We rent companion robots to older people in their own homes and in care flats. Units move from client to client, and they get leaned on, bumped and lifted by people who treat them as furniture. We need an armless indoor service robot on wheels, with a touch screen, a tray and a handle.

1. Volume is 1,500 a year.
2. It drives itself through furnished flats. It turns round within a 500 mm circle, is at most 1,250 mm tall and weighs at most 27 kg.
3. Our care software needs a 14 inch, 16:9 touch screen. The screen must face eyes 2 m away at any height from 750 mm (in bed) to 1,500 mm (standing).
4. Calling for help must also work by feel, without the screen.
5. The tray carries 2 kg between 600 and 800 mm above the floor. Spectacles and pills must not slide off on the way.
6. The frame survives 300 N down on the handle, 250 N of lift by the handle, and a 100 N push at the edge of the screen.
7. It reaches 0.6 m/s in open rooms, crosses 10 mm door strips and stops by itself before stairs.
8. No moving part may press on a finger with more than 50 N, even if the electronics fail. One stop button halts all movement but leaves a call running.
9. It runs for eight hours between charges. It must use our dock, which has live contacts 100 and 117 mm above the floor and an infrared beacon at about 50 mm. It must also take our chargers with a 5.5 x 2.5 mm plug.
10. One technician must be able to change the battery, a drive motor or a castor without taking off the outer covers.
11. Touched surfaces wipe clean between clients. Any fabric comes off for washing.

## Design

**What the brief comes down to**

The pieces and their leads come to about 24 kg, or 235 N. The robot must be narrow, yet its screen has to stand near a seated person's face, so stability is the hardest conflict. The frame cases are the 300 N lean, the 250 N lift and the 100 N push at the screen's edge.

**Decisions**

1. **A round base that turns about its own middle.** The base is 440 mm across, with the drive wheels on its centre line and four castors 170 mm from the axis. An axle 120 mm off centre would make the same base sweep a radius of 340 mm. To fit the 500 mm circle, such a base could have a radius of only 130 mm. The head stays inside the footprint at every tilt.

2. **The weight low, the screen no higher than needed.** The 3 kg battery lies 30 mm above the floor, and the chassis is 3 mm steel plate. The screen's centre is at most 980 mm high. With the top at the permitted 1,250 mm, the centre would be near 1,130 mm, and the tipping force would drop from at most 29 to at most 25 N.

3. **One sprung axle instead of two sprung wheels.** Six wheels on a rigid base would leave the drive wheels hanging in a dip.
   - Two steel bars join the wheel carriers into one axle, which slides 8 mm up and down on four pillars. With the front castors on a 10 mm strip, the middle rises 5 mm, so the tyres still touch.
   - Separately sprung wheels would let the body roll over a castor by 8 mm in 257 mm. That is about 2 degrees, or 30 mm at the screen.
   - Four springs of about 34 N plus 56 N of axle weight press the tyres down with about 192 N. Springs of 22 N would give 144 N. On a floor with a friction of 0.4 that is 58 N of grip, where a door strip would ask (284 - 144) / 2 x 4 / 3 = 93 N of the full 27 kg with 2 kg aboard. Ballast of 3 kg on the axle would leave nothing of the 27 kg for bumper and brakes.

4. **Hub motors limited by grip.** Two 165 mm hub motors of 5 N m give 2 x 5 / 0.0825 = 121 N, and twice that for a moment. Tyres with a friction of 0.7 pass on 192 x 0.7 = 134 N, so a stronger motor would gain nothing. A door strip asks 61 N at the castors and 192 x 0.48 = 92 N at the tyres.

5. **Speed set by what the robot can see.** The cliff sensors look at the floor 243 mm from the axis. At the worst angle to an edge, that is 89 mm of travel ahead of a trailing castor, but only 53 mm ahead of one still turned toward the edge.
   - Braking at 2 m/s² from 0.5 m/s takes 63 mm, plus about 10 mm of reaction, which is too much for the 53. From 0.3 m/s a stop takes 29 mm in all, so that is the limit where the upper depth camera sees no floor.
   - Near walls and furniture the limit is 0.2 m/s, which a soft bumper can take up.
   - From 0.7 m/s it takes 123 mm before any reaction, so that speed is allowed only where the upper depth camera sees floor ahead.
   - A lidar in a slot round the front of the base maps the rooms.

6. **A head that tilts but doesn't pan.** The robot can turn on the spot, so a pan joint would add nothing. Eyes at 750 and 1,500 mm, 2 m away, ask for about 6 degrees down and 15 up. The joint gives 8 down and 18 up.

7. **A worm drive with a slipping clutch.** The stop button also cuts the tilt motor. A free-running gear motor would then drop the head, whose weight asks about 1.0 N m (estimate), whereas a self-locking worm holds it.
   - A 100 N push at the head's top edge, 179 mm above the pivot, makes 18 N m against a gear motor of 3.5 N m. A tolerance ring on the drive stub therefore slips at 1.5 N m.
   - Two 15 x 24 x 5 bearings, 75 mm apart, carry the head. The push beside a button loads the nearer one with 100 x 210.5 / 75 = 281 N, against a static rating of about 1,100 N.
   - Two dowels in 16 mm holes are the hard stops.

8. **A metal frame inside plastic covers.** Two 20 x 40 aluminium profiles rise from the deck to a 60 x 10 cross beam. A steel strip, 40 x 4, arches from the beam through the handle and carries the neck.
   - Rubber bumpers pass a lean on the crown to the strip, and ribs under it take a lift.
   - A one-handed lean of 300 N on one bumper gives 15.2 N m at the neck's screw holes. Over 83 mm³ that is 184 MPa, against 235 for the steel. This counts the strip as a simply supported beam. A 250 N lift at its middle gives about the same.

9. **A tray with a well.** The rim is at 713 mm and the well's floor at 658 mm. The well is 246 mm wide and 55 mm deep, so small things stay in.

10. **Buttons found by feel.** One 32 mm button stands 3 mm proud at each side of the screen. Four tabs keep it captive. It bottoms on its switch's case after 1.2 mm, wherever it is pressed.

11. **A stop that spares the call.** Two relays in series feed all three motors, and the stop button has a contact in each coil's circuit. Screen and computers have a separate supply. The wheel drivers keep their logic power, brake, and then short the windings.

**Processes at 1,500 a year**

- **Covers:** injection-moulded ABS with walls of 2 to 2.5 mm, and 3 mm on the torso. Thermoformed sheet could give the outer skin, but not the bosses, ribs and 48 seam hooks inside. Moulding asks for draft and even walls. The notches for the hooks are routed afterwards, so that nothing has to be stripped off a core.
- **Plates and brackets:** laser-cut steel or aluminium, bent where needed. Clinch nuts give threads in thin sheet.
- **Spines and neck post:** sawn from aluminium extrusions, then drilled and tapped.
- **Tilt joint:** milled 6061 cheeks for the bearing bores, and turned stainless stubs.
- **Chin flap:** moulded TPE, so that it yields to a finger.
- **Bought:** hub motors, castors, feet, worm gear motor, battery, computers, display, cameras, lidar and other sensors.

**Cables**

The harness rises through a 35 mm hole in the deck, between the spines, along both legs of the handle strip and up the neck. It enters the head beside the pivot, where tilting moves it least. The slots in the neck covers are open to their split, so the harness is laid with its plugs on. Ties under the deck hold the leads away from the tyres.

**Assembly**

1. Fit sensors, wheel carriers, motors, pillars and springs to the chassis plate.
2. Press the deck, with its spines, lidar and boards, down on the springs. Add the axle bars, castors and feet.
3. Lower the band and dome over the spines.
4. Add camera brackets, computer, cross beam, chest plate, tray and handle liner.
5. Fit the handle strip with the pre-pressed neck post. Add the tilt motor, and tighten its screws last.
6. Fit the screen plate, close the front and rear shells, then add the head's face and rear cover.
7. Raise the battery on its hatch, and press in the speaker grille.

**Service**

- Battery: eight M4 screws from below. Fuses, plugs and boards are then in reach.
- Castor: two screws from below.
- Drive motor: four M6 screws, reached through the hatch opening. The motor then drops through the chassis plate.
- Band and dome lift off only upward, after the torso. That is workshop work, which I accept.

**Check against the brief**

- Turning circle: met, 440 mm, and the bumper must keep it within 500. Height: met, about 1,098 mm.
- Mass: about 24 kg, which leaves 3 kg for bumper and brakes; to be weighed.
- Screen: met, 309 x 174 mm is 14 inch at 16:9. Its angle: met, 8 degrees down to 18 up, against 6 and 15.
- Help by feel: to be tested. The switch closes 0.2 mm before the button bottoms, so series parts need a check.
- Tray: height met, 658 to 713 mm. The 2 kg load and the ride are to be tested.
- Handle loads: 184 MPa calculated in the strip; the whole path is to be tested. In a lean on the handle's middle, each castor carries about 93 N of its 294 N, at the full 27 kg.
- Push of 100 N: to be tested with the base held. The deck sees roughly 150 MPa, against a minimum yield of about 160 for 5052-H32: too close, so its stress must be worked out properly or the deck made thicker.
- Speed: met, 0.7 m/s against 0.6 where the camera sees floor; the motors' 180 rpm would give 1.56. Finding its way through furnished flats is to be tested.
- Door strips: missed from a standstill with the tyres against a slippery strip, else to be tested. At the full 27 kg and with 2 kg aboard, the front castors ask about (284 - 192) / 2 x 4 / 3 = 61 N from a standstill. A floor with a friction of 0.4 gives 192 x 0.4 = 77 N. The tyres meet a sharp 10 mm edge at 28.5 degrees, as 72.5 / 82.5 = 0.88 is its cosine, and climb it from a standstill only with a friction of 0.54. On a slippery strip the controller must back off and roll at it: at 0.2 m/s the robot carries 24 x 0.2² / 2 = 0.48 J, and the edge takes about 0.1 J of that (estimate).
- Stairs: to be tested, with 53 - 29 = 24 mm to spare at 0.3 m/s, even when a castor is still turned toward the edge, and slightly less with a full tray on a slippery floor.
- Finger force: missed for the driving base, which can push with up to 134 N before its tyres slip, and with 7 N more for each kilogram of brakes on the axle. A soft bumper round the base must open both relays by its own contacts below 50 N, and keep fingers from under the tyres, which carry 96 N each. The turning circle leaves it 30 mm for travel and squeezed thickness together. So the controller lets the robot close in on walls and furniture at no more than 0.2 m/s: with a full tray it then carries 29 x 0.2² / 2 = 0.58 J. As the force rises to 50 N, that takes 2 x 0.58 / 50 = 23 mm, so the squeezed bumper may be at most 7 mm thick. How it keeps to that with one sensor dead, the bumper's gap over door strips and the view of the cliff and infrared sensors have to be worked out. For the head it is to be tested; I estimate up to 45 N with the clutch alone, if it slips at just 1.5 N m, so the ring's tolerance must be agreed with its maker. The head comes within 9 mm of the crown, so force is limited here, not the gap.
- Stop button: to be tested.
- Running time: 25.6 V x 15 Ah / 45 W = 8.5 h without the brakes. Eight hours allow a mean of 48 W, so the brakes may add 3 W; the mean power is to be tested. That holds for a new pack. At 80% of its capacity, the usual end of life, it gives 6.8 h, a miss: the mean must fall to 38 W, or the pack must grow.
- Dock and charger: the strips at 100 and 117 mm, the rear infrared eyes at 51 mm and the 5.5 x 2.5 mm socket fit; docking is to be tested with the bumper on, which must not meet the dock before the contacts do.
- Technician access: to be tested on the first build.
- Cleaning: the grille pulls out of its rubber cups with its cloth. Disinfectants are to be tested on ABS, and on the face's acrylic and polycarbonate, which alcohol can craze.

**Weak spots to cure**

- With its wheels held, the robot tips at no more than 29 N on the screen (235 x 0.12 / 0.98, less for the lean that its springs allow), and sideways at about 42 N on the handle. It is no walking aid, and clients must be told so. That cures nothing: to stand up to 100 N at the screen, even 27 kg would need a stance of 100 x 0.98 / 265 = 0.37 m on every side of its axis, which the 500 mm circle rules out. The buyer must say whether the robot may fall under such a push. Three nylon feet under the rim, 200 mm from the axis and 12 mm above the floor, catch it: up to about 235 x 0.149 / 0.98 = 36 N, as the lean of 8.5 degrees until they touch costs some 49 mm (estimate). The chassis plate then sees roughly 135 MPa. Lean tests must show whether that is enough. In hard braking the springs let the front feet sink by up to 5 mm, so whether they then catch on a door strip is to be tested too.
- It has no mechanical brake. Switched off, it rolls freely and must not be left on a ramp. The hub motors need brakes that springs close when power is off, and a hand release, so that the robot can be pushed off someone it has pinned. Whether such motors still drop out through the chassis plate must be checked; the brakes' current shortens the 8.5 h.

To the buyer: the model below still lacks the bumper and the brakes. Both must be in and tested, and the speed limits with them, before a client gets the robot.

design.py (build123d, millimetres) builds the pieces and their assembly, and ends with product, the parts list, where each made piece names the folder of its shop programs. Its other words: bodies: what moves as one, the first standing still; joins: how the copies of a body hold; joints: a tree, each at 0 in the pose drawn; stops: copies that meet at the end of a range; followers: pushed along until they touch; rolls: how it runs on the floor; springs: their two ends; cables: drawn only; order: each copy with the way it comes from, and how far; show: about six seconds of the product at work; along: threaded on before the wire is fixed; carries: the load of its use; yearly: how many are made in a year; spec: the ratings, loads, sizes and flows of such a product; drives: what moves each axis; tools: tool points with their payload. Part 1 of 4:

FILE: design.py
import math
from functools import cache

from build123d import *


# ---------------------------------------------------------------- general
DRAFT = 1  # degrees, on bosses, wells and walls of mouldings
GAP = 0.3  # between covers
COVER = 2.5  # wall of the base, tray and head mouldings
SHELL = 3  # wall of the torso shells
FAR = 600  # beyond any piece
CLEAR = {2.2: 2.6, 2.9: 3.4, 3: 3.4, 3.5: 4, 4: 4.5, 5: 5.5, 6: 6.6, 8: 9}  # clearance holes by screw
PITCH = {3: 0.5, 4: 0.7, 5: 0.8, 6: 1, 8: 1.25}
PILOT = {2.2: 1.7, 2.9: 2.3, 3.5: 2.8}  # cored holes for tapping screws
BOSS = {2.2: 4.6, 2.9: 6, 3.5: 7.2}  # and their bosses
CLINCH = {3: (4.2, 6.3, 1.5), 4: (5.4, 7.9, 2), 5: (6.4, 8.7, 2)}  # self-clinching nuts: hole, body, height
STANDOFF_D, STANDOFF_L, DECK_STANDOFF_L = 4.2, 8, 12
PCB = 1.6
BOTTOM = (Align.CENTER, Align.CENTER, Align.MIN)
TOP = (Align.CENTER, Align.CENTER, Align.MAX)
UP, DOWN, FORE, AFT, RIGHT, LEFT = (0, 0, 1), (0, 0, -1), (0, -1, 0), (0, 1, 0), (1, 0, 0), (-1, 0, 0)
SIDES = (-1, 1)  # left and right, as a user who faces the robot sees them

# ---------------------------------------------------------------- skin of base and torso
VASE = [(220, 20), (218, 72), (213, 115), (199, 155), (174, 194), (147, 228), (118, 270), (101, 320), (96, 380), (103, 450), (122, 520),
        (146, 590), (160, 660), (158, 720), (146, 762), (125, 793), (98, 811), (55, 822), (8, 826)]  # radius, height
PANEL = [(-165, 229), (-128, 250), (-108, 268), (-88, 296), (-71, 342), (-61, 390), (-56, 440), (-54, 500)]  # front panel: y, height
PANEL_Y = PANEL[-1][0]
PANEL_BLEND, LIP_BLEND = 4.5, 2  # along the panel's edge; round the handle's opening and the camera pockets
EGG_Y = 31  # axis of the chest
EGG = [(72, 405), (91, 430), (114, 470), (135, 520), (153, 580), (164, 650), (163, 730)]  # radius, height
BAND_Z, BAND_TOP, BAND_BLEND = 28, 72, 1.5
WAVE = [(-85, BAND_TOP), (-58, 80), (-38, 96), (-19, 107), (0, 110)]  # the band rises over each wheel
SLOT_FLOOR, SLOT_ROOF, SLOT_RIM = 194, 227, 4  # the last rounds the floor's outer edge
SLOT_BACK, SLOT_BACK_R = -8, 314  # the slot's curved back wall
SLOT_LIP_R, SLOT_LIP, SLOT_COVE = 156, 14, 12  # the floor's chamfer: where it starts, its angle; the blend into the back wall
RIM_Z, TRAY_Z = 706, 713  # top of the chest, top of the tray
TUNNEL = [(-58, 139.5, 106.5), (-20, 134, 96), (35, 130.5, 86), (100, 128, 76), (165, 126, 67)]  # handle opening: y, half width, height over the rim
ARCH = [(1, -0.1), (0.99, 0.17), (0.955, 0.39), (0.865, 0.65), (0.7, 0.85), (0.45, 0.96)]  # its shape, in parts of half width and height
LAP = 2.5  # the front shell laps under the rear one
CATCH_Z = (250, 340, 430, 520, 610, 700, 772, 814)  # along each seam, three sprung hooks of the rear shell snap into a notch inside the front one
CATCH_W, CATCH_PLAY, CATCH_NOTCH = 13, 0.2, (20, 4)  # the notch is routed after moulding, by a disc of that diameter and width
HOOK_W, HOOK_T, HOOK_L, HOOK_PITCH, HOOK_RUN = 1.6, 2.2, 16, 4.5, 60  # a hook at its tip, its length ahead of the seam, and its rib behind it
BARB, BARB_L, BARB_BACK = 0.8, 3.5, 20  # its back leans by so many degrees: a catch holds about 50 N, and can be prised open

# ---------------------------------------------------------------- base details
CASTOR_R, CASTOR_ANGLES = 170, (37, 143, 217, 323)  # degrees from straight ahead
IR_SLOT, IR_SLOT_Z, IR_EYE, IR_EYE_PITCH, IR_EYE_Z, IR_FACE_R = (13, 3), 60, 5, 12, 51, 219  # a cluster in the band at each castor
IR_ANGLES = (*CASTOR_ANGLES, 180)  # the last looks straight aft, for feet and for the dock's beacon
BAND_SCREW_R, BAND_SCREW_ANGLES = 202, (0, 64, 116, 171, 189, 244, 296)
BAND_LIP_R, BAND_LIP_H = 214.5, 3  # locates the dome
WELL = 9  # screw wells, inside
DOME_SCREWS = [(s * x, y) for s in SIDES for x, y in ((70, 26), (25, 120))]
ROOF_SCREWS = [(s * x, y) for s in SIDES for x, y in ((110, 35), (70, 100))]
ROOF_R, ROOF_T = 141, 2
SPINE_WAY = (112, 50)  # opening for the spine and harness
SONAR_Z, SONAR_FLOOR_Y, SONAR_FLOOR, SONAR_SLOPE = 112, -206, (46, 24), 35
SONAR_EYE, SONAR_PITCH = 14, 25
LIDAR_Y, LIDAR_W, LIDAR_BASE_H, LIDAR_D, LIDAR_H, LIDAR_PITCH = -120, 60, 19, 56, 44, 44
SCOOP_Y, SCOOP_Z, SCOOP_W = 192, 88, 100  # flat for contacts, switch and socket
CONTACT, CONTACT_Z, CONTACT_PITCH = (72, 10, 2), (100, 117), 52  # for a charging dock, which is a product of its own
SWITCH_AT, SOCKET_AT = (-20, 140), (22, 140)

# ---------------------------------------------------------------- torso details
HEART = [(0, 600), (78, 657), (78, 691), (65, 704), (31, 704), (0, 685)]  # right half
HEART_DEEP, HEART_LEDGE, HEART_STEP = 3.5, 3.5, 1  # the grille lies on a ledge round a deeper floor
HEART_PEGS, HEART_PEG, PEG_L = [(46, 697), (69, 673), (28, 636)], 3, 10  # hold the grille
HEART_SLOT, HEART_SLOT_TURNS = (7, 4), (0, 90, 36)  # each peg goes through a slot that lies along the nearest edge
CUP, CUP_SUNK = (2.6, 5.5, 6), 5  # rubber cups behind the slots: bore, outside, length; their start along a peg
GRILLE_T, CLOTH_T = 2.5, 0.5
SPEAKER_X, SPEAKER_Z, SPEAKER_PORT = 35, 671, 42
PRESENCE_Z, PRESENCE_D = 696.5, 13
WINDOW, WINDOW_T, WINDOW_CLEAR = (89, 16), 2, (83, 10)
LENSES = [(-25, 9), (-10, 4), (-2, 4), (9, 4), (25, 9)]  # a depth camera's lenses and projectors: x, diameter
LOW_WINDOW = Plane((0, -82, 288), x_dir=RIGHT, z_dir=FORE)  # seats of the two depth camera windows
HIGH_TILT = 25
HIGH_WINDOW = Plane((0, -78, 503), x_dir=RIGHT, z_dir=(0, -math.cos(math.radians(HIGH_TILT)), -math.sin(math.radians(HIGH_TILT))))
TRAY_WELL = (123, -28, 2, 56, 55)  # half width, y of its front corners, of its front middle, of its back; depth
TRAY_SCREWS = [(s * 95, y) for s in SIDES for y in (6, 42)]
STOP_Y, STOP_Z, STOP_SEAT, STOP_HOLE = 146, 650, 46, 16.2  # stop button on the back
VENTS, VENT = [*range(345, 376, 10), *range(495, 556, 10)], (50, 3)
REAR_SCREW_Z = (300, 600)
BAFFLE_Y, BAFFLE, BAFFLE_EAR_X, BAFFLE_EAR_V, BOX_DEEP, BOX_LEAD = -100, (134, 60), 75, -22, 44, (38, -22)

# ---------------------------------------------------------------- frame
STEEL, SHEET = 3, 2
CHASSIS_Z, CHASSIS_R = 30, 210
FLOOR_Z = CHASSIS_Z + STEEL
DECK_Z, DECK_T, DECK_R, DECK_BACK = 176, 4, 170, 150
DECK_TOP = DECK_Z + DECK_T
WHEEL_D, WHEEL_W, TRACK = 165, 44, 310
WHEEL_WAY, WHEEL_WAY_X = (62, 170, 20), 156  # an unscrewed hub motor slides off its spigot and drops through it
AXLE_Z = WHEEL_D / 2
HUB_FACE_X, HUB_PCD, HUB_FLANGE, HUB_SPIGOT, HUB_RIM = 124, 36, (50, 8), 16, 130  # hub motor flange: four M6 round a spigot
TRAVEL = 8  # suspension, each way
ROD_X, ROD_Y, PILLAR_D = 106, 42, 10
CARRIER_Z, CARRIER_H, CARRIER_W, CARRIER_REACH = 42, 80, 112, 30
AXLE_BAR_Y, AXLE_BAR_H, AXLE_BAR_PITCH = 84, 40, 24  # two bars make one axle of the carriers, so that the body can't roll on its springs
BUSH_OD, BUSH_L, BUSH_FLANGE, BUSH_T, BUSH_PLAY = 12, 7, 18, 1, 0.06
SPRING_Z = CARRIER_Z + CARRIER_H + BUSH_T
SPRING_OD, SPRING_WIRE, SPRING_FREE, SPRING_COILS = 18, 1.8, 67, 10  # each presses with 34 N on a level floor
SLEEVE = (10.4, 13.5, DECK_Z - SPRING_Z - TRAVEL)  # the upper stop
RODS = [(s * ROD_X, t * ROD_Y) for s in SIDES for t in SIDES]
POSTS = [(s * 45, t * 118) for s in SIDES for t in SIDES]
END_TAP = 14  # M5, in pillars and spine
CASTOR_D, CASTOR_W, CASTOR_H, CASTOR_TRAIL, CASTOR_SWING = 50, 16, 66, 16, 86
CASTOR_HEAD, CASTOR_CUP, CASTOR_T, CASTOR_KING, CASTOR_STEM, CASTOR_HUB, CASTOR_AXLE = 30, 4, 2, 10, 15, 19, 5
BRIDGE_SPAN, BRIDGE_FOOT, BRIDGE_W, BRIDGE_PITCH, BRIDGE_CORNER = 86, 21, 30, 118, 6
BRIDGE_Z = CHASSIS_Z - STEEL  # its feet lie under the chassis plate, so a castor comes out downward by two screws
FOOT_R, FOOT_ANGLES, FOOT, FOOT_SINK = 200, (-8, 8, 180), (22, 18), (11, 7)  # feet under the rim catch a tipping robot; they clear door strips by 2
IR_R, IR_SCREW_R, IR_BODY, IR_EAR = 204, 194, (26, 10.5, 20), 2
IR_Z = CASTOR_H - IR_BODY[2]
BEACON_LEG, BEACON_SCREW, BEACON_FOOT, BEACON_PITCH = 23, 37, 43, 14  # bracket of the rear infrared sensor, inward from the sensor's back
CLIFF_R, CLIFF_SPREAD, CLIFF_PITCH, CLIFF_BODY, CLIFF_EYE = 196, 20, 24, (16, 14, 16), 11
CLIFF_ANGLES = [a + s * CLIFF_SPREAD for a in CASTOR_ANGLES for s in SIDES]  # one on each side of each castor; the outer ones lead the tyres too
CLIFF_SLANT, CLIFF_REACH = 50, 11  # each looks outward under the band, at the floor 243 from the centre
BATTERY, BATTERY_LEAD_AT, BATTERY_GLAND = (160, 140, 75), (62, -57), (18, 10, 2)
HATCH, HATCH_PLATE = [(85, 74), (54, 90)], [(101, 78), (62, 108)]  # corners of the opening under battery and boards, and of the plate that carries the battery
HATCH_SCREWS = [(s * x, t * y) for s in SIDES for t in SIDES for x, y in ((93, 66), (45, 100))]
FOAM, FOAM_GAP, FOAM_Y = (140, 14, 6), 4, 22  # foam tape, and the gap that it is squeezed to
BRACKET_Z = CHASSIS_Z + BATTERY[2] + FOAM_GAP
BRACKET_FOOT, BRACKET_LEG, BRACKET_TAB = 15, 100, (60, 20)
BRACKET_SCREWS = [(s * 40, t * 83) for s in SIDES for t in SIDES]
BOARD_Z, BOARD_INSET = DECK_TOP - DECK_STANDOFF_L, 4  # the base's boards hang under the deck and face the hatch; screw holes from a board's edges
POWER_BOARD, POWER_AT = (160, 90), (0, -35)
DRIVER_BOARD, DRIVER_AT = (68, 64), [(s * 53, 44) for s in SIDES]
DRIVER_WAY = 7  # holes in the chassis plate, through which a screwdriver reaches the lidar's screws
SPINE_X, SPINE_Y, SPINE, SPINE_TOP = 40, 30, (20, 40), 632
SPINE_WALL, SPINE_FACE, SPINE_PORT, SPINE_BOSS, SPINE_TAP = 2, 4, 4.2, 8.4, 7  # its sides, its front and back, the screw ports, and the M4 holes into them
SPINE_FRONT, SPINE_BACK = SPINE_Y - SPINE[1] / 2, SPINE_Y + SPINE[1] / 2
SPINE_SCREWS = [(s * SPINE_X, SPINE_Y + t * SPINE[0] / 2) for s in SIDES for t in SIDES]
HARNESS_D = 35
CAMERA, CAMERA_PITCH, CAMERA_BACK = (90, 25, 25), 45, 30  # its back lies so far behind the window's seat
CAMERA_BRACKET_W, CAMERA_PLUG = 104, 16
LOW_SCREW_Z, LOW_SHELF_Z, HIGH_SCREW_Z, HIGH_SHELF_Z = 240, 260, 454, 484
LOW_BOSS, CHEST_BOSS = (18, 325), (100, -76, 622)  # the front shell's screws
COMPUTER, COMPUTER_Z, COMPUTER_PITCH, COMPUTER_SCREW_Z = (100, 72, 32), 525, (44, 56), (472, 578)
BEAM, BEAM_Y = (60, 10), 18  # flat bar across the spines, which carries the handle core
CHEST_Z = SPINE_TOP + BEAM[1]
CHEST_PLATE = [(62, -20), (78, -40), (78, -60), (90, -60), (90, -69), (110, -69), (110, 48)]  # right half, behind its bends
CHEST_TAB, CHEST_PLUG, STOP_PLUG = (30, 44), (-93, -46), (72, 68)  # the leads of the front shell and of the rear shell part at these plugs
PLUG_BODY, PLUG_ABOVE, PLUG_BELOW = (13, 8), 12, 14
CORE_X, CORE_W, CORE_T, CORE_TOP, CORE_R, CORE_FOOT = 139, 40, 4, 805, 80, 628
CORE_SCREW_Z, CORE_PITCH, CORE_PIN, CORE_PIN_PITCH = SPINE_TOP + BEAM[1] / 2, 12, (4, 16), 28  # two screws hold each leg, and two spring pins set it upright
LINER_RIBS, LINER_RIB, RIB_DRAFT = (-80, -54, -28, 0, 28, 54, 80), 2.4, 0.55  # carry a lifting hand's force to the core
PAD, PAD_X = (20, 15.5, 10), 49  # rubber bumpers that carry a leaning hand's force to the core
LINER_STOPS, SHELL_STOPS, STOP_LAP = (-28, 0, 28), (-62, -46, 46, 62), 3.5  # ribs on the core's front and rear edge, which take a push or pull on the handle
TIE_HOLE, TIE_STEM, TIE_BUNDLE, TIE_W, TIE_T = 4.8, 26, 9, 3.6, 1.2  # cable ties on stand-offs
CORNER_TIE, SWITCH_TIE, CHARGER_TIE = (90, 92), (-24, 84), (-6, 84)  # under the deck; they keep the leads from carriers and tyres
DECK_TIES = [*[(s * CORNER_TIE[0], t * CORNER_TIE[1]) for s in SIDES for t in SIDES], SWITCH_TIE, CHARGER_TIE]

# ---------------------------------------------------------------- neck
NECK_Y, NECK, NECK_R, NECK_WALL, NECK_FOOT, NECK_PLAY = 8, (66, 48), 10, 2, 819, 1
PIVOT_Z = 905
POST_L, POST_FOOT, POST_WEB, POST_EYE = 56, (30, 7), 8, 28
POST_SCREWS = [(s * 18, NECK_Y + t * 10) for s in SIDES for t in SIDES]
NECK_SCREW, NECK_CABLE = (-11, 880), (13, 876, 13)
SHAFT_D, SHAFT_HALF, COLLAR_D, LAND_D, GRUB_X = 15, 41, 20, 17.5, 31
SHAFT_SOCKET, SOCKET_MOUTH, SOCKET_DRILL = 12.5, 1.5, (6.8, 16)  # for the motor's 8 mm D shaft: depth, round mouth, and the hole before the broach
STUB_X, PIN_X, SEAT_D, TIGHT_D, RUNNING_D = 1, -14, 15.005, 15.03, 14.97  # the stubs' inner ends, the pin; their fits in bearing (k5) and post
CLUTCH_D, CLUTCH_W, CLUTCH_T, CLUTCH_WAVES = 13.5, 8, 0.2, 12  # tolerance ring on the drive stub
CLUTCH_SLIP = 1.5  # N m
LIMIT_PIN, LIMIT_BORE, LIMIT_SUNK, LIMIT_R, LIMIT_HOLE, LIMIT_LOBE = (4, 20), 3.97, 10, 25, 16, (15, 32)  # hard stops of the tilt: a dowel under the axis runs in a hole of each cheek
LEAD_IN = 0.5  # chamfer on shaft ends and bores
CROSS_PIN, MAGNET, MAGNET_BORE, SOCKET_BORE = (5, 24), (6, 3), 6.1, 8.03  # the magnet's poles lie across it
BEARING_OD, BEARING_W, BEARING_X, BEARING_RING, BEARING_BORE = 24, 5, 35, (17.9, 18.4), 24.01  # 6802; its outer ring slips into an H7 bore
CHEEK_X, CHEEK_T, CHEEK_LOW, CHEEK_HIGH, CHEEK_BACK, CHEEK_HOLE = 34, 10, 22, 44, 22, 21
CHEEK_R, CHEEK_WINDOW, CHEEK_WINDOW_AT, CHEEK_TAP, CHEEK_SINK = 6, (50, 16, 6), (11, 30), 10, (8, 4.5)
CHEEK_PILOT = (13.1, 2)  # takes the gearbox's boss, and is bored with the bearing's seat

# ---------------------------------------------------------------- head: x right, y up from the screen's centre, z out of the face
TILT, TILT_DOWN, TILT_UP = 18, -8, 18  # the hard stops lie 0.8 beyond each end, and keep chin and cover 8 off the crown
PIVOT_V, PIVOT_D = -56, 70  # below the screen's centre, behind the face
HEAD_HALF, HEAD_TOP, HEAD_CHIN = 178, 123, -121
HEAD_CORNER, HEAD_CROWN = 36, (4, 12, 9)  # corner radius; how far the sides, top and chin bow out
BEZEL_RIM, BEZEL_DEEP, BEZEL_FRONT, FACE_T = 10, 14, 4, 1.5
HUMP = [(BEZEL_DEEP, HEAD_HALF, HEAD_TOP, HEAD_CHIN), (40, 176.5, 121.5, -120), (60, 174, 119, -119.3), (74, 166, 113, -118.7), (87, 142, 102, -118),
        (110, 101, 78, -117), (132, 62, 45, -116), (145, 46, 14, -113)]  # rear cover: depth, half width, top, bottom
SCREEN, DISPLAY, DISPLAY_T = (309, 174), (315, 182), 5.5  # 14 inch panel: lit area, glass and frame
DISPLAY_EARS, DISPLAY_EAR = [(s * 95, t * 96) for s in SIDES for t in SIDES], 8  # screwed to the bezel
DISPLAY_EAR_HOLE = 2.9  # wide, for the bezel's shrinkage and its growth when warm
BUTTON_V, BUTTON_D, BUTTON_RING, BUTTON_PROUD, BUTTON_TAB = -36, 32, 40, 3, (5, 17.8, 7)
BUTTON_TURN = 45  # keeps the tabs' keyways away from where the ring meets the bezel's wall
BUTTON_SCREW_X, BUTTON_SCREW_V = 166, 27
EYE_X, EYE_V, EYE_D, EYE_PITCH = 63, 103, 15, 28
STRIP, STRIP_V, STRIP_PROUD, MIC_X = 92, 105, 1.5, 18
MIC_BOARD, MIC_V, MIC_PITCH, MIC_D = (80, 14), 105, 72, 9
NECK_SLOT, NECK_SLOT_FRONT = 76, 30
FLAP_T, FLAP_FOOT = 2, 12  # a soft flap closes the slot in front of the neck
PLATE_D, PLATE_T, PLATE, PLATE_SCREWS = 12, 4, (304, 184), [(s * 115, t * 101) for s in SIDES for t in SIDES]  # screen plate
PLATE_BACK = PLATE_D + PLATE_T
COVER_SCREWS = [(s * 135, t * 74) for s in SIDES for t in SIDES]
CHEEK_SCREW_V = (PIVOT_V - 12, PIVOT_V + 34)
HEAD_BOARD, HEAD_BOARD_AT = (84, 110), (-98, 0)
TABLET, TABLET_AT = (120, 80), (20, 34)  # the head's computer
ANGLE_SENSOR, ANGLE_PITCH = (40, 22), 32
DISPLAY_PLUG = (112, 30)
PLATE_WINDOWS, HEAD_TIE = [(DISPLAY_PLUG, (40, 56)), (HEAD_BOARD_AT, (56, 84)), (TABLET_AT, (92, 52))], (-78, -78)
BUTTON_BOARD, BUTTON_TONGUE = (12, 63), (26, 16)
SWITCH_H, SWITCH_CASE, SWITCH_PRELOAD = 5, 3.5, 0.3  # long-travel switch under each button
BUTTON_TRAVEL = round(SWITCH_H - SWITCH_PRELOAD - SWITCH_CASE, 1)  # it closes after 1; then the stem meets the switch's case, however the button cocks
BUTTON_STEM, BUTTON_PROP = (2, 4.8), 4  # the stem's bore and outside; a pin of the cover backs the board

# ---------------------------------------------------------------- where the sockets stand on the boards
POWER_PLUGS = {"battery": (-62, 29), "left drive": (-46, -30), "right drive": (46, -30), "left bus": (-63, -31), "right bus": (63, -31),
               "switch": (-36, -39), "dock": (-26, -38), "charger": (-11, -39), "beacon": (12, -40), "stop": (24, -39), "head": (10, -25), "computer": (27, -25), "sonar": (50, 40),
               "corner 1": (75, 15), "corner 2": (75, -15), "corner 3": (-75, -15), "corner 4": (-75, 15)}
DRIVER_PLUGS = {"supply": (17, 27), "bus": (-15, 27), "phases": (-9, -26), "encoder": (15, -27)}
HEAD_PLUGS = {"supply": (-22, -48), "chest": (3, -48), "angle": (-36, -28), "right button": (-36, -4), "computer": (-36, 18), "motor": (-24, 48), "left button": (36, -36)}
BUTTON_PLUG, MIC_PLUG = (-12, 0), (0, -3)
PLUG_H, VH_H, XT30_H, XT60_H, XT30_PITCH, XT60_PITCH = 7, 16, 20, 16, 5, 7.2  # where the leads end, over a board
MICRO_FIT_H, MINI_FIT_H, MINI_FIT_PITCH = 13, 17, 5.5  # these end at their crimps, inside the plug
XT60_STIFF = 14.5  # the battery's plug and its sleeves, beyond the socket

# ---------------------------------------------------------------- bought units
BUTTON_HEAD = {3: (5.7, 1.65, 2), 4: (7.6, 2.2, 2.5), 5: (9.5, 2.75, 3)}  # ISO 7380: head diameter, height, key
CAP_HEAD = {4: (7, 4, 3), 5: (8.5, 5, 4), 6: (10, 6, 5)}  # ISO 4762
SUNK_HEAD = {4: (8.96, 2.5)}  # ISO 10642: head diameter, key
PAN_HEAD = {2.2: (4.2, 1.8), 2.9: (5.5, 2.4), 3.5: (6.6, 2.9)}  # tapping screws
GEARBOX, GEARBOX_BOSS, GEARBOX_END, GEARBOX_HOLES, GEARBOX_TAP = (58, 40, 33), (13, 1), 18, [(x, s * 15) for x in (13, -35) for s in SIDES], 6
MOTOR_D, MOTOR_L, MOTOR_SHAFT, MOTOR_OUT, MOTOR_FLAT = 31.5, 52, 8, 15, (7, 12)
SPEAKER_W, SPEAKER_DEEP, SPEAKER_CUT, SPEAKER_PITCH, SPEAKER_BASKET, SPEAKER_MAGNET, SPEAKER_RIM = 52, 32, 48, 42, 18, (40, 20, 8), 0.8
STOP_D, STOP_COLLAR, STOP_HEAD, STOP_RISE, STOP_TRAVEL, STOP_NECK, STOP_DEEP, STOP_TABS = 16, (20, 5), (30, 14), 27, 4, 12, 28, 7
ROCKER_HOLE, ROCKER_BEZEL, ROCKER_DEEP, ROCKER_BALL, ROCKER_TIP = 20, (23, 2), 14, 16.6, 10
SOCKET_NECK, SOCKET_FLANGE, SOCKET_DEEP = 12, (13.8, 2), 14
SONAR_CAN, EYE_BOARD = 12, (34, 14)
NUT_M3, TERMINAL_T, TERMINAL_L = (3, 5.5, 2.4), 0.6, 13


# ================================================================ shapes that several pieces share
def slope(degrees):
    return math.tan(math.radians(degrees))


def taper(at, way, d, length, draft=DRAFT, seam=None):
    """A round boss, well or hole, d across at its start, that widens along its way by the draft."""
    return Solid.make_cone(d / 2, d / 2 + length * slope(draft), length, Plane(at, x_dir=seam, z_dir=way))


def rod(at, way, d, length):
    return Solid.make_cylinder(d / 2, length, Plane(at, z_dir=way))


def pilot(at, way, d, deep):
    """The cored hole for a tapping screw."""
    return taper(at, way, PILOT[d] + 0.1, deep, -0.55)


def slab(x=(-FAR, FAR), y=(-FAR, FAR), z=(-FAR, 2 * FAR)):
    """All that lies between the given planes."""
    return Solid.make_box(x[1] - x[0], y[1] - y[0], z[1] - z[0], Plane((x[0], y[0], z[0])))


def around(r, angle, z=0):
    """A point of the base, the angle counted from straight ahead."""
    return Vector(r * math.sin(math.radians(angle)), -r * math.cos(math.radians(angle)), z)


def facing(y, x=0, z=0):
    """An upright plane that looks forward: its x is x and its y is z."""
    return Plane((x, y, z), x_dir=RIGHT, z_dir=FORE)


def inset(rows, off, count=50, **ends):
    """Points of the curve through the rows, moved to its left by off."""
    curve = Edge.make_spline([Vector(*p) for p in rows], **ends)
    points = [curve.position_at(k / count) + Vector(UP).cross(curve.tangent_at(k / count)) * off for k in range(count + 1)]
    return [(p.X, p.Y) for p in points]


def funnel(plane, size, length, angle, grow=0):
    """A round-ended opening that flares away from its plane."""
    flare = 2 * length * slope(angle)
    with BuildPart() as opening:
        with BuildSketch(plane):
            SlotOverall(size[0] + 2 * grow, size[1] + 2 * grow)
        with BuildSketch(plane.offset(length)):
            SlotOverall(size[0] + 2 * grow + flare, size[1] + 2 * grow + flare)
        loft()
    return opening.part


def turned_body(rows, off, y, seam):
    points = inset(rows, off, 70)
    with BuildPart() as body:
        with BuildSketch(Plane((0, y, 0), x_dir=around(1, seam), z_dir=around(1, seam - 90))):
            with BuildLine():
                Spline(*points)
                Polyline(points[-1], (0, points[-1][1]), (0, points[0][1]), points[0])
            make_face()
        revolve(axis=Axis((0, y, 0), UP))
    return body.part


@cache
def vase(off, seam=160):
    """The outer body from floor to crown, off inside the skin."""
    return turned_body(VASE, off, 0, seam)


def on_vase(z, off):
    """The body's radius at a height, off inside the skin."""
    return max(p.X for p, n in vase(off).find_intersection_points(Axis((0, 0, z), RIGHT)))


@cache
def egg(off):
    """The chest, off inside the skin."""
    return turned_body(EGG, off, EGG_Y, 180)


@cache
def tunnel(off):
    """The handle's opening, grown by off."""
    with BuildPart() as opening:
        for y, half, high in TUNNEL:
            side = [(x * (half + off), RIM_Z + z * (high + off)) for x, z in ARCH]
            points = [*side, (0, RIM_Z + high + off), *[(-x, z) for x, z in reversed(side)]]
            with BuildSketch(facing(y)):
                with BuildLine():
                    Spline(*points)
                    Line(points[-1], points[0])
                make_face()
        loft()
    return opening.part


@cache
def wave(rise):
    """All that lies below the band's upper edge, raised by rise."""
    half = [(y, z + rise) for y, z in WAVE]
    points = half + [(-y, z) for y, z in reversed(half[:-1])]
    with BuildPart() as low:
        with BuildSketch(Plane.YZ):
            with BuildLine():
                Spline(*points, tangents=[(1, 0), (1, 0)])
                Polyline(points[-1], (FAR, BAND_TOP + rise), (FAR, -FAR), (-FAR, -FAR), (-FAR, BAND_TOP + rise), points[0])
            make_face()
        extrude(amount=FAR, both=True)
    return low.part


# ================================================================ base covers
def band_wells(off):
    return [taper(around(BAND_SCREW_R, a, FLOOR_Z + COVER - off), UP, WELL + 2 * off, BAND_TOP - FLOOR_Z) for a in BAND_SCREW_ANGLES]


def band_slot(angle):
    """The slot over an infrared sensor's eyes, which runs fore and aft as the mould's slides do."""
    with BuildPart() as opening:
        with BuildSketch(Plane(around(IR_FACE_R, angle, IR_SLOT_Z), x_dir=around(1, angle + 90), z_dir=around(1, angle))):
            SlotOverall(*IR_SLOT)
        extrude(amount=6, dir=AFT, both=True)
    return opening.part


def band_eyes():
    """Where each eye's hole starts, and the way in: square to its sensor."""
    return [(around(IR_FACE_R + 1, a, IR_EYE_Z) + around(s * IR_EYE_PITCH / 2, a + 90), around(-1, a)) for a in IR_ANGLES for s in SIDES]


def band_ring():
    with BuildPart(mode=Mode.PRIVATE) as inside:  # ledge, lip and lugs
        with BuildSketch(Plane.XZ):
            Polygon((BAND_LIP_R - COVER, BAND_TOP - COVER), (BAND_LIP_R + COVER, BAND_TOP - COVER), (BAND_LIP_R + COVER, BAND_TOP), (BAND_LIP_R, BAND_TOP),
                    (BAND_LIP_R - 0.3, BAND_TOP + BAND_LIP_H), (BAND_LIP_R - 2, BAND_TOP + BAND_LIP_H), (BAND_LIP_R - COVER, BAND_TOP), align=None)
        revolve(axis=Axis.Z)
        add(slab(y=(WAVE[0][0] - 2, 2 - WAVE[0][0])), mode=Mode.SUBTRACT)
        with BuildSketch(Plane.XY.offset(BAND_TOP)):
            for a in BAND_SCREW_ANGLES:
                with Locations(Location(around(BAND_SCREW_R, a), a)):
                    Rectangle(WELL + 4, BAND_LIP_R - BAND_SCREW_R - 1, align=(Align.CENTER, Align.MAX))
        extrude(amount=-COVER)
        add(band_wells(COVER))
        add(band_wells(0), mode=Mode.SUBTRACT)
        add([rod(around(BAND_SCREW_R, a), UP, CLEAR[4], BAND_TOP) for a in BAND_SCREW_ANGLES], mode=Mode.SUBTRACT)
    with BuildPart() as band:
        add(vase(0))
        add(vase(COVER), mode=Mode.SUBTRACT)
        add(wave(0), mode=Mode.INTERSECT)
        split(bisect_by=Plane.XY.offset(BAND_Z))
        fillet(band.faces().sort_by(Axis.Z)[0].outer_wire().edges(), BAND_BLEND)
        add(inside.part)
    return band.part


def make_band():
    with BuildPart() as band:
        add(band_ring())
        add([band_slot(a) for a in IR_ANGLES], mode=Mode.SUBTRACT)
        add([rod(start, way, IR_EYE, 2 * COVER) for start, way in band_eyes()], mode=Mode.SUBTRACT)
    return band.part


@cache
def dome_body(off):
    """The dome with its lidar slot, rear flat and screw wells, off inside the skin."""
    floor, edge, lip = SLOT_FLOOR - off, SLOT_LIP_R - off * slope(SLOT_LIP / 2), 40
    with BuildPart(mode=Mode.PRIVATE) as slot:
        with BuildSketch(Plane.YZ) as section:
            Polygon((0, floor), (edge, floor), (edge + lip, floor - lip * slope(SLOT_LIP)), (edge + lip, SLOT_ROOF + 1), (0, SLOT_ROOF + 1), align=None)
            fillet(section.vertices().sort_by_distance((edge, floor))[0], 10 - off)
        revolve(axis=Axis.Z)
        add(taper((0, SLOT_BACK + SLOT_BACK_R, SLOT_ROOF + 1), DOWN, 2 * (SLOT_BACK_R - off), 60, 2), mode=Mode.SUBTRACT)
        wall = slot.faces().sort_by_distance((0, SLOT_BACK, (floor + SLOT_ROOF) / 2))[0]
        fillet([e for e in wall.edges() if e.bounding_box().max.Z < floor + 0.1], SLOT_COVE + off)
    with BuildPart(mode=Mode.PRIVATE) as scoop:
        with BuildSketch(Plane.XY.offset(SCOOP_Z - off)):
            with Locations((0, SCOOP_Y - off)):
                RectangleRounded(SCOOP_W + 2 * off, 60, 6 + off, align=(Align.CENTER, Align.MIN))
        extrude(amount=100, taper=-DRAFT)
    with BuildPart() as body:
        add(vase(off))
        add(slab(z=(BAND_TOP - 10, SLOT_ROOF - off)), mode=Mode.INTERSECT)
        add([slot.part, scoop.part], mode=Mode.SUBTRACT)
        fillet(body.edges().sort_by_distance((0, -DECK_R - 10, SLOT_FLOOR))[0], SLOT_RIM - off)
        add([taper((x, y, DECK_TOP + COVER - off), UP, WELL + 2 * off, 50) for x, y in DOME_SCREWS], mode=Mode.SUBTRACT)
    return body.part


def on_scoop(x, z):
    """A place on the dome's drafted rear flat, z out of the dome."""
    return Plane((x, SCOOP_Y - (z - SCOOP_Z) * slope(DRAFT), z), x_dir=LEFT, z_dir=(0, 1, slope(DRAFT)))


SONAR = facing(SONAR_FLOOR_Y, z=SONAR_Z)
SONAR_WALL = 2


def sonar_seat(grow):
    return funnel(SONAR.offset(-grow), [v + 2 * grow * slope(45 - SONAR_SLOPE / 2) for v in SONAR_FLOOR], 16, SONAR_SLOPE)


def scoop_holes(length=5):
    """Holes for the charging strips' studs, the rocker switch and the socket."""
    holes = [(on_scoop(0, z).offset(-COVER - 0.5), [(s * CONTACT_PITCH / 2, 0) for s in SIDES], CLEAR[3]) for z in CONTACT_Z]
    holes += [(on_scoop(*SWITCH_AT).offset(-COVER - 0.5), [(0, 0)], ROCKER_HOLE), (on_scoop(*SOCKET_AT).offset(-COVER - 0.5), [(0, 0)], SOCKET_NECK + 0.2)]
    return [rod(plane.from_local_coords(p), AFT, d, length) for plane, spots, d in holes for p in spots]


def make_dome():
    with BuildPart() as dome:
        add(dome_body(0))
        add(dome_body(COVER), mode=Mode.SUBTRACT)
        add(wave(GAP), mode=Mode.SUBTRACT)
        add([taper((x, y, SLOT_ROOF - 11), UP, BOSS[2.9], 10) for x, y in ROOF_SCREWS])
        add([pilot((x, y, SLOT_ROOF), DOWN, 2.9, 9) for x, y in ROOF_SCREWS], mode=Mode.SUBTRACT)
        add([rod((x, y, DECK_Z), UP, CLEAR[4], 10) for x, y in DOME_SCREWS], mode=Mode.SUBTRACT)
        with BuildSketch(Plane.XY.offset(SLOT_FLOOR)):
            with Locations((0, LIDAR_Y)):
                RectangleRounded(LIDAR_W + 1.5, LIDAR_W + 1.5, 10)
        extrude(amount=-COVER - 1, mode=Mode.SUBTRACT)
        with BuildSketch(Plane.XY.offset(SLOT_ROOF)):
            with Locations((0, SPINE_Y)):
                RectangleRounded(*SPINE_WAY, 5)
        extrude(amount=-COVER - 1, mode=Mode.SUBTRACT)
        add([sonar_seat(SONAR_WALL + 0.05), *scoop_holes()], mode=Mode.SUBTRACT)
    return dome.part


def make_sonar_bezel():
    with BuildPart() as bezel:
        add(sonar_seat(SONAR_WALL))
        add(vase(0), mode=Mode.INTERSECT)
        add(sonar_seat(0), mode=Mode.SUBTRACT)
        with BuildSketch(SONAR):
            with GridLocations(SONAR_PITCH, 0, 2, 1):
                Circle(SONAR_EYE / 2 + 0.05)
        extrude(amount=-SONAR_WALL, mode=Mode.SUBTRACT)
    return bezel.part


# ================================================================ torso covers
def heart(grow):
    """The heart's outline, as a sketch that stands ahead of the chest."""
    with BuildSketch(facing(-150)) as outline:
        Polygon(*HEART, *[(-x, z) for x, z in reversed(HEART[1:-1])], align=None)
        fillet(outline.vertices(), 5.5)
        if grow:
            offset(amount=grow)
    return outline.sketch


def heart_prism(grow):
    return extrude(heart(grow), amount=-60, mode=Mode.PRIVATE)


def on_chest(x, z, off):
    """The point of the chest's front at x and z, off inside the skin."""
    return min((p for p, n in egg(off).find_intersection_points(Axis((x, 0, z), FORE))), key=lambda p: p.Y)


def heart_pegs():
    """Where the grille's pegs start, in the middle of its wall."""
    return [on_chest(s * x, z, HEART_DEEP - GRILLE_T / 2 - 0.1) for s in SIDES for x, z in HEART_PEGS]


@cache
def front_body(off):
    """The torso from the front: panel, chest, heart recess and camera pockets, off inside the skin."""
    points = inset(PANEL, -off, tangents=[Vector(37, 21).normalized(), Vector(0, 1)])
    with BuildPart(mode=Mode.PRIVATE) as ahead:  # what the panel takes off the vase
        with BuildSketch(Plane.YZ):
            with BuildLine():
                Spline(*points)
                Polyline(points[-1], (PANEL_Y + off, PIVOT_Z), (-FAR, PIVOT_Z), (-FAR, points[0][1]), points[0])
            make_face()
        extrude(amount=FAR / 2, both=True)
        add(egg(off) - slab(z=(RIM_Z + (1 if off == SHELL else 0), FAR * 2)), mode=Mode.SUBTRACT)
    with BuildPart() as body:
        add(vase(off))
        add(slab(y=(-FAR, 20), z=(SLOT_ROOF - 5, PIVOT_Z)), mode=Mode.INTERSECT)
        add(ahead.part, mode=Mode.SUBTRACT)
        flank = body.faces().filter_by(GeomType.REVOLUTION).sort_by(SortBy.AREA)[-1]
        fillet([e for e in flank.edges() if (e @ 0.5).Y < PANEL_Y / 2 and (e @ 0.5).Z > SLOT_ROOF], PANEL_BLEND - off)
        add([funnel(LOW_WINDOW.offset(-off), WINDOW, 30, 10, off + 0.5), high_pocket(off)], mode=Mode.SUBTRACT)
        if not off:
            fillet([e for seat in (LOW_WINDOW, HIGH_WINDOW) for e in mouth(body.part, seat)], LIP_BLEND)
            add(heart_prism(-HEART_LEDGE) - egg(HEART_DEEP + HEART_STEP), mode=Mode.SUBTRACT)
        add(heart_prism(off) - egg(HEART_DEEP + off), mode=Mode.SUBTRACT)
    return body.part


def mouth(body, seat):
    """The edges in which the walls round a window's seat meet the skin."""
    def on_seat(shape):
        return any(abs(p.Z) < 0.01 and p.length < WINDOW[0] for p in (seat.to_local_coords(Vector(v)) for v in shape.vertices()))
    return [e for wall in body.faces() if on_seat(wall) for e in wall.edges() if not on_seat(e)]


def high_pocket(off):
    """The scoop in which the upper camera looks down; its roof runs forward."""
    with BuildPart() as pocket:
        with BuildSketch(HIGH_WINDOW.offset(-off)):
            SlotOverall(WINDOW[0] + 1 + 2 * off, WINDOW[1] + 1 + 2 * off)
        with BuildSketch(HIGH_WINDOW.offset(30)):
            with Locations((0, 4)):
                SlotOverall(WINDOW[0] + 17 + 2.4 * off, 46 + 3 * off)
        loft()
    return pocket.part


def neck_hole():
    with BuildPart() as hole:
        with BuildSketch(Plane.XY.offset(CORE_TOP + 5)) as outline:
            half, ends = NECK[0] / 2 + NECK_PLAY, [NECK_Y + s * (NECK[1] / 2 + NECK_PLAY) for s in SIDES]
            side = [(half - abs(y) * slope(0.7), y) for y in (ends[0], 0, ends[1])]
            Polygon(*side, *[(-x, y) for x, y in reversed(side)], align=None)
            fillet([v for v in outline.sketch_local.vertices() if abs(v.Y) > 1], NECK_R)
        extrude(amount=30)
    return hole.part


def front_opening():
    """The handle's opening in the front panel, with its rounded lip."""
    with BuildPart() as opening:
        add(tunnel(0) & slab(y=(-FAR, PANEL_Y + SHELL + 1)))
        add(slab(y=(PANEL_Y - 10, PANEL_Y)))
        fillet(opening.edges().filter_by(GeomType.BSPLINE).sort_by_distance((0, PANEL_Y, RIM_Z + TUNNEL[0][2]))[0], LIP_BLEND)
        split(bisect_by=Plane.XY.offset(RIM_Z))
    return opening.part


@cache
def catch_places():
    """On the wall's inner face, in the seam: y points into the body and z aft. With each, how far the wall has curved in at the barbs."""
    hits = [max(vase(SHELL).find_intersection_points(Axis((0, 0, z), RIGHT)), key=lambda hit: s * hit[0].X) for s in SIDES for z in CATCH_Z[::-s]]
    return [(Location(Plane(point, x_dir=Vector(AFT).cross(normal), z_dir=AFT)), HOOK_L ** 2 / 2 * normal.X / point.X) for point, normal in hits]


def catch_keys(grow):
    """At each catch the rear shell keeps its full wall, and the front shell's lip has a gap that takes it."""
    half = CATCH_W / 2 + grow
    return [place * slab((-half, half), (-SHELL, SHELL), (0, 2 * LAP)) for place, sag in catch_places()]


def catch_notch(sag):
    with BuildPart() as notch:
        with BuildSketch(Plane.XY.offset(-HOOK_L)):
            with Locations((0, sag - BARB - CATCH_PLAY / 2 + CATCH_NOTCH[0] / 2)):
                SlotCenterToCenter(CATCH_W, CATCH_NOTCH[0])
        extrude(amount=-CATCH_NOTCH[1])
    return notch.part


def hook_throat(sag):
    """A hook's outer face, from its root to the crest of its barb."""
    back = -HOOK_L - CATCH_PLAY
    return [(CATCH_PLAY, GAP), (sag + CATCH_PLAY, back), (sag - BARB, back - (BARB + CATCH_PLAY) * slope(BARB_BACK))]


def catch_hooks(sag):
    """Three ribs of the rear shell that run on past the seam. They also keep the front shell's wall from being pushed in."""
    throat, tip = hook_throat(sag), -HOOK_L - BARB_L
    with BuildPart() as hooks:
        with BuildSketch(Plane.XY.offset(tip)):
            with Locations(*[(k * HOOK_PITCH, sag + CATCH_PLAY + HOOK_T) for k in (-1, 0, 1)]):
                Rectangle(HOOK_W, sag + HOOK_T + SHELL / 2, align=(Align.CENTER, Align.MAX))
        extrude(amount=HOOK_RUN - tip, taper=-RIB_DRAFT)
        with BuildSketch(Plane.YZ):
            Polygon(*throat, (sag - BARB, throat[-1][1] - 0.4), (sag + BARB, tip), (-SHELL, tip), (-SHELL, GAP), align=None)
        extrude(amount=CATCH_W, both=True, mode=Mode.SUBTRACT)
    return hooks.part


def peg_ways():
    """Each slot in the heart's floor, and the seat of the rubber cup behind it."""
    turns = [s * turn for s in SIDES for turn in HEART_SLOT_TURNS]
    with BuildPart() as ways:
        for p, turn in zip(heart_pegs(), turns):
            with BuildSketch(facing(p.Y + CUP_SUNK, p.X, p.Z)):
                RectangleRounded(*HEART_SLOT, 1, turn)
            extrude(amount=CUP_SUNK, taper=-DRAFT)
            add(rod(p + Vector(0, CUP_SUNK, 0), AFT, CUP[1], CUP[2] + 1))
    return ways.part


def front_moulding():
    speakers = [(s * SPEAKER_X, SPEAKER_Z) for s in SIDES]
    bosses = [((s * LOW_BOSS[0], LOW_WINDOW.origin.Y + CAMERA_BACK, LOW_BOSS[1]), 3.5, 20) for s in SIDES]
    bosses += [((s * CHEST_BOSS[0], *CHEST_BOSS[1:]), 3.5, 16) for s in SIDES]
    bosses += [((s * BAFFLE_EAR_X, BAFFLE_Y, SPEAKER_Z + BAFFLE_EAR_V), 2.9, 11) for s in SIDES]
    with BuildPart(mode=Mode.PRIVATE) as inside:  # bosses and speaker tubes
        add([taper(at, FORE, BOSS[d], 35, 0.8) for at, d, deep in bosses])
        add([taper((x, BAFFLE_Y - 2, z), FORE, SPEAKER_PORT + 7.4, 40) for x, z in speakers])
        add([taper(p + Vector(0, CUP_SUNK + CUP[2], 0), FORE, CUP[1] + 4, 14) for p in heart_pegs()])
        add([taper((x, BAFFLE_Y - 2, z), FORE, SPEAKER_PORT + 4, 40, -DRAFT) for x, z in speakers], mode=Mode.SUBTRACT)
        add(front_body(2.2), mode=Mode.INTERSECT)
    with BuildPart() as shell:
        add(front_body(0))
        add(front_body(SHELL), mode=Mode.SUBTRACT)
        add(slab(y=(-FAR, LAP), z=(SLOT_ROOF + GAP, PIVOT_Z)), mode=Mode.INTERSECT)
        add(slab(y=(0, 10)) - vase(1.6), mode=Mode.SUBTRACT)
        add(inside.part)
        add([pilot(at, FORE, d, deep) for at, d, deep in bosses], mode=Mode.SUBTRACT)
        add([front_opening(), neck_hole(), *catch_keys(GAP)], mode=Mode.SUBTRACT)
        add([rod((x, BAFFLE_Y, z), FORE, SPEAKER_PORT, 40) for x, z in speakers], mode=Mode.SUBTRACT)
        add([rod((0, BAFFLE_Y, PRESENCE_Z), FORE, PRESENCE_D + 0.1, 40), peg_ways()], mode=Mode.SUBTRACT)
        for seat in (LOW_WINDOW, HIGH_WINDOW):
            with BuildSketch(seat.offset(1)):
                SlotOverall(*WINDOW_CLEAR)
            extrude(amount=6, dir=AFT, mode=Mode.SUBTRACT)
    return shell.part


def make_front_shell():
    with BuildPart() as shell:
        add(front_moulding())
        add([place * catch_notch(sag) for place, sag in catch_places()], mode=Mode.SUBTRACT)
    return shell.part


@cache
def rear_body(off):
    """The torso from behind, with the stop button's seat and four screw wells, off inside the skin."""
    with BuildPart() as body:
        add(vase(off, 0))
        add(slab(y=(-20, FAR), z=(SLOT_ROOF - 5, PIVOT_Z)), mode=Mode.INTERSECT)
        add(taper((0, STOP_Y - off, STOP_Z), AFT, STOP_SEAT + 1.6 * off, 25, 15, RIGHT), mode=Mode.SUBTRACT)
        add([taper((s * SPINE_X, SPINE_BACK + SHELL - off, z), AFT, WELL + 1.6 * off, 110) for s in SIDES for z in REAR_SCREW_Z], mode=Mode.SUBTRACT)
    return body.part


def rear_opening():
    return tunnel(COVER + 0.2) & slab(z=(RIM_Z, PIVOT_Z))


def rear_vents():
    return [funnel(Plane((0, SPINE_BACK + 30, z), x_dir=LEFT, z_dir=AFT), VENT, 60, 0.7) for z in VENTS]

def rear_moulding():
    with BuildPart(mode=Mode.PRIVATE) as inside:  # catches, and ribs that touch the handle core's rear edge
        with BuildSketch(facing(NECK_Y + CORE_W / 2, z=CORE_TOP + CORE_T - STOP_LAP)):
            with Locations(*[(x, 0) for x in SHELL_STOPS]):
                Rectangle(HOOK_W, 20, align=(Align.CENTER, Align.MIN))
        extrude(amount=75, dir=AFT, taper=-RIB_DRAFT)
        add([place * catch_hooks(sag) for place, sag in catch_places()])
        add(vase(1, 0), mode=Mode.INTERSECT)
    with BuildPart() as shell:
        add(rear_body(0))
        add(rear_body(SHELL), mode=Mode.SUBTRACT)
        add(slab(y=(GAP, FAR), z=(SLOT_ROOF + GAP, PIVOT_Z)), mode=Mode.INTERSECT)
        add((slab(y=(-10, LAP + GAP)) & vase(1.4, 0)) - catch_keys(0), mode=Mode.SUBTRACT)
        add(inside.part)
        add([rear_opening(), neck_hole(), *rear_vents()], mode=Mode.SUBTRACT)
        add([rod((s * SPINE_X, SPINE_BACK, z), AFT, CLEAR[4], 5) for s in SIDES for z in REAR_SCREW_Z], mode=Mode.SUBTRACT)
    return shell.part


def make_rear_shell():
    with BuildPart() as shell:
        add(rear_moulding())
        add(rod((0, STOP_Y, STOP_Z), FORE, STOP_HOLE, 5), mode=Mode.SUBTRACT)
    return shell.part


def under_core(x):
    return CORE_TOP - CORE_R + math.sqrt(CORE_R ** 2 - max(0, abs(x) - CORE_X + CORE_R) ** 2)


def make_liner():
    front = PANEL_Y + SHELL + 1
    with BuildPart() as liner:
        with BuildSketch(facing(front)):  # ribs that lie under the handle core
            with Locations(*[(x, under_core(abs(x) + LINER_RIB / 2) + (NECK_Y - CORE_W / 2 - front) * slope(RIB_DRAFT)) for x in LINER_RIBS]):
                Rectangle(LINER_RIB, 30, align=(Align.CENTER, Align.MAX))
        extrude(amount=NECK_Y + CORE_W / 2 - front, dir=AFT, taper=RIB_DRAFT)
        with BuildSketch(facing(front, z=CORE_TOP + STOP_LAP)):  # three of them rise before its front edge
            with Locations(*[(x, 0) for x in LINER_STOPS]):
                Rectangle(LINER_RIB, 2 * STOP_LAP, align=(Align.CENTER, Align.MAX))
        extrude(amount=NECK_Y - CORE_W / 2 - front, dir=AFT, taper=RIB_DRAFT)
        add(tunnel(COVER))
        add(tunnel(0), mode=Mode.SUBTRACT)
        add(slab(y=(PANEL_Y + SHELL + 0.1, FAR), z=(TRAY_Z, PIVOT_Z)), mode=Mode.INTERSECT)
        add(vase(0, 0), mode=Mode.INTERSECT)
    return liner.part


TRAY_EDGE = [(138.3, PANEL_Y - 2), (138.3, PANEL_Y + 6), (135.5, -20), (130, 90)]  # its right side, under the liner
TRAY_FRONT, TRAY_BACK = -133.5, 159


def tray_rim(off):
    with BuildPart() as rim:
        with BuildSketch(Plane.XY.offset(RIM_Z)):
            with BuildLine():
                left = [(-x, y) for x, y in TRAY_EDGE]
                Polyline(*TRAY_EDGE)
                ThreePointArc(TRAY_EDGE[-1], (0, TRAY_BACK), left[-1])
                Polyline(*left)
                ThreePointArc(left[0], (0, TRAY_FRONT), TRAY_EDGE[0])
            make_face()
            if off:
                offset(amount=-off)
        extrude(amount=TRAY_Z - RIM_Z - off, taper=2)
    return rim.part


def tray_well(off):
    half, corner, middle, back, deep = TRAY_WELL
    with BuildPart() as well:
        with BuildSketch(Plane.XY.offset(TRAY_Z - (off > 0) * 1)) as outline:
            with BuildLine():
                Polyline((half, corner), (half, back), (-half, back), (-half, corner))
                ThreePointArc((-half, corner), (0, middle), (half, corner))
            make_face()
            fillet(outline.vertices(), 7)
            if off:
                offset(amount=off)
        extrude(amount=deep + off - (off > 0) * 1, dir=DOWN, taper=3)
    return well.part


def make_tray():
    foot = CHEST_Z + STEEL
    with BuildPart() as tray:
        add(tray_rim(0))
        fillet(tray.edges().group_by(Axis.Z)[-1].sort_by(Axis.Y)[0], 1.5)
        add(tray_rim(COVER), mode=Mode.SUBTRACT)
        add(tray_well(COVER))
        add([taper((x, y, foot), UP, BOSS[3.5], TRAY_Z - TRAY_WELL[-1] - foot - 1) for x, y in TRAY_SCREWS])
        add(tray_well(0), mode=Mode.SUBTRACT)
        add([pilot((x, y, foot), UP, 3.5, 11) for x, y in TRAY_SCREWS], mode=Mode.SUBTRACT)
    return tray.part


def grille_sound_holes():
    with BuildPart() as holes:
        with BuildSketch(facing(-150, z=SPEAKER_Z)):
            with GridLocations(2 * SPEAKER_X, 0, 2, 1):
                Circle(4.5)
                with PolarLocations(13.5, 6):
                    Circle(5)
        extrude(amount=-50)
    return holes.part


def heart_layer(front, back):
    """A layer of the grille, between two depths under the chest's skin."""
    with BuildPart() as layer:
        add(heart_prism(-GAP))
        add(egg(front), mode=Mode.INTERSECT)
        add(egg(back), mode=Mode.SUBTRACT)
    return layer.part


GRILLE_FRONT = HEART_DEEP - GRILLE_T - 0.1


def make_grille_frame():
    with BuildPart() as frame:
        add(heart_layer(GRILLE_FRONT, GRILLE_FRONT + GRILLE_T))
        add([taper(p, AFT, HEART_PEG + 0.1, PEG_L, -0.55) for p in heart_pegs()])
        add(grille_sound_holes(), mode=Mode.SUBTRACT)
    return frame.part


def make_grille_cloth():
    """Bonded to the frame; its hot-cut edge lies down in the recess."""
    return heart_layer(GRILLE_FRONT - CLOTH_T, GRILLE_FRONT)


def make_camera_window():
    """A black frame round the camera's own glazed face; its opening leaves each lens its whole field."""
    with BuildPart() as window:
        with BuildSketch():
            SlotOverall(*WINDOW)
            SlotOverall(*WINDOW_CLEAR, mode=Mode.SUBTRACT)
        extrude(amount=WINDOW_T)
    return window.part


@cache
def neck_body(off):
    """The front half of the neck, about the tilt axis, off inside the skin."""
    half, deep = NECK[0] / 2 - off, NECK[1] / 2 - off
    with BuildPart() as body:
        with BuildSketch(Plane.YZ):
            with BuildLine():
                ThreePointArc((deep, 0), (0, deep), (-deep, 0))
                Polyline((-deep, 0), (-deep, NECK_FOOT - PIVOT_Z - 5), (deep, NECK_FOOT - PIVOT_Z - 5), (deep, 0))
            make_face()
        extrude(amount=half, both=True)
        with BuildSketch():
            Polygon((half, 0), (-half, 0), (deep * slope(DRAFT) - half, -deep - 1), (half - deep * slope(DRAFT), -deep - 1), align=None)
        extrude(amount=FAR, both=True, mode=Mode.INTERSECT)
        fillet([e for e in body.edges() if abs(e.center().X) > half - 1 and e.center().Y < -1 and e.center().Z > NECK_FOOT - PIVOT_Z], NECK_R - off)
        add(taper((NECK_SCREW[0], -POST_WEB / 2 - NECK_WALL + off, NECK_SCREW[1] - PIVOT_Z), FORE, 6.5 + 2 * off, deep), mode=Mode.SUBTRACT)
    return body.part


def neck_cable_way():
    """Open to the split, so that a cover goes on over the laid harness."""
    x, z, wide = NECK_CABLE
    with BuildPart() as way:
        with BuildSketch(facing(0, x - wide / 2, z - PIVOT_Z)):
            RectangleRounded(NECK[0] / 2, wide, wide / 2 - 1, align=(Align.MIN, Align.CENTER))
        extrude(amount=NECK[1] / 2 + 1, taper=DRAFT)
    return way.part


def neck_notches(reach):
    """For the stubs, and for the limit pin on the side that has no cable way."""
    return [rod((-reach, 0, 0), RIGHT, COLLAR_D + 0.6, 2 * reach), rod((-POST_L / 2 + LIMIT_SUNK, 0, -LIMIT_R), LEFT, LIMIT_PIN[0] + 1, reach)]


def make_neck_cover():
    with BuildPart() as cover:
        add(neck_body(0))
        add(neck_body(NECK_WALL), mode=Mode.SUBTRACT)
        add(slab(y=(-FAR, -0.1), z=(NECK_FOOT - PIVOT_Z, FAR)), mode=Mode.INTERSECT)
        add(neck_notches(NECK[0]), mode=Mode.SUBTRACT)
        add(rod((NECK_SCREW[0], 0, NECK_SCREW[1] - PIVOT_Z), FORE, CLEAR[3], 10), mode=Mode.SUBTRACT)
        add(neck_cable_way(), mode=Mode.SUBTRACT)
    return cover.part


# ================================================================ head covers
def head_outline(depth, half, top, chin, corner):
    """The head's bowed outline at a depth behind the face."""
    side, upper, lower = (v * half / HEAD_HALF for v in HEAD_CROWN)
    x, high, low = half - side, top - upper, chin + lower
    with BuildSketch(Plane.XY.offset(-depth)) as outline:
        with BuildLine():
            ThreePointArc((x, high), (0, top), (-x, high))
            ThreePointArc((-x, high), (-half, (high + low) / 2), (-x, low))
            ThreePointArc((-x, low), (0, chin), (x, low))
            ThreePointArc((x, low), (half, (high + low) / 2), (x, high))
        make_face()
        fillet(outline.vertices(), corner)
    return outline.sketch


def head_ring(depth, off):
    return head_outline(depth, HEAD_HALF - off, HEAD_TOP - off, HEAD_CHIN + off, HEAD_CORNER - off)


def head_prism(front, back, off):
    """The bezel's drafted block between two depths, off inside the skin."""
    return extrude(head_ring(back, off), amount=back - front, dir=UP, taper=DRAFT, mode=Mode.PRIVATE)


def strip_outline(grow):
    with BuildSketch() as outline:
        with Locations((0, STRIP_V - grow)):
            RectangleRounded(STRIP + 2 * grow, 50, 9 + grow, align=(Align.CENTER, Align.MIN))
    return outline.sketch


def face_outline(off):
    with BuildSketch() as outline:
        add(head_ring(0, BEZEL_RIM + off))
        add(strip_outline(3 + off), mode=Mode.SUBTRACT)
    return outline.sketch


BEZEL_BOSSES = ([((x, y), PLATE_D, 2.9) for x, y in PLATE_SCREWS] + [((s * MIC_PITCH / 2, MIC_V), MIC_D, 2.2) for s in SIDES]
                + [((s * EYE_X + t * EYE_PITCH / 2, EYE_V), MIC_D, 2.2) for s in SIDES for t in SIDES] + [(place, MIC_D, 2.2) for place in DISPLAY_EARS]
                + [((s * BUTTON_SCREW_X, BUTTON_V + t * BUTTON_SCREW_V), BEZEL_DEEP, 2.2) for s in SIDES for t in SIDES])  # place, depth of its end, screw
BUTTONS = [(s * HEAD_HALF, BUTTON_V) for s in SIDES]
MICS = [(s * MIC_X, STRIP_V + 3) for s in SIDES]
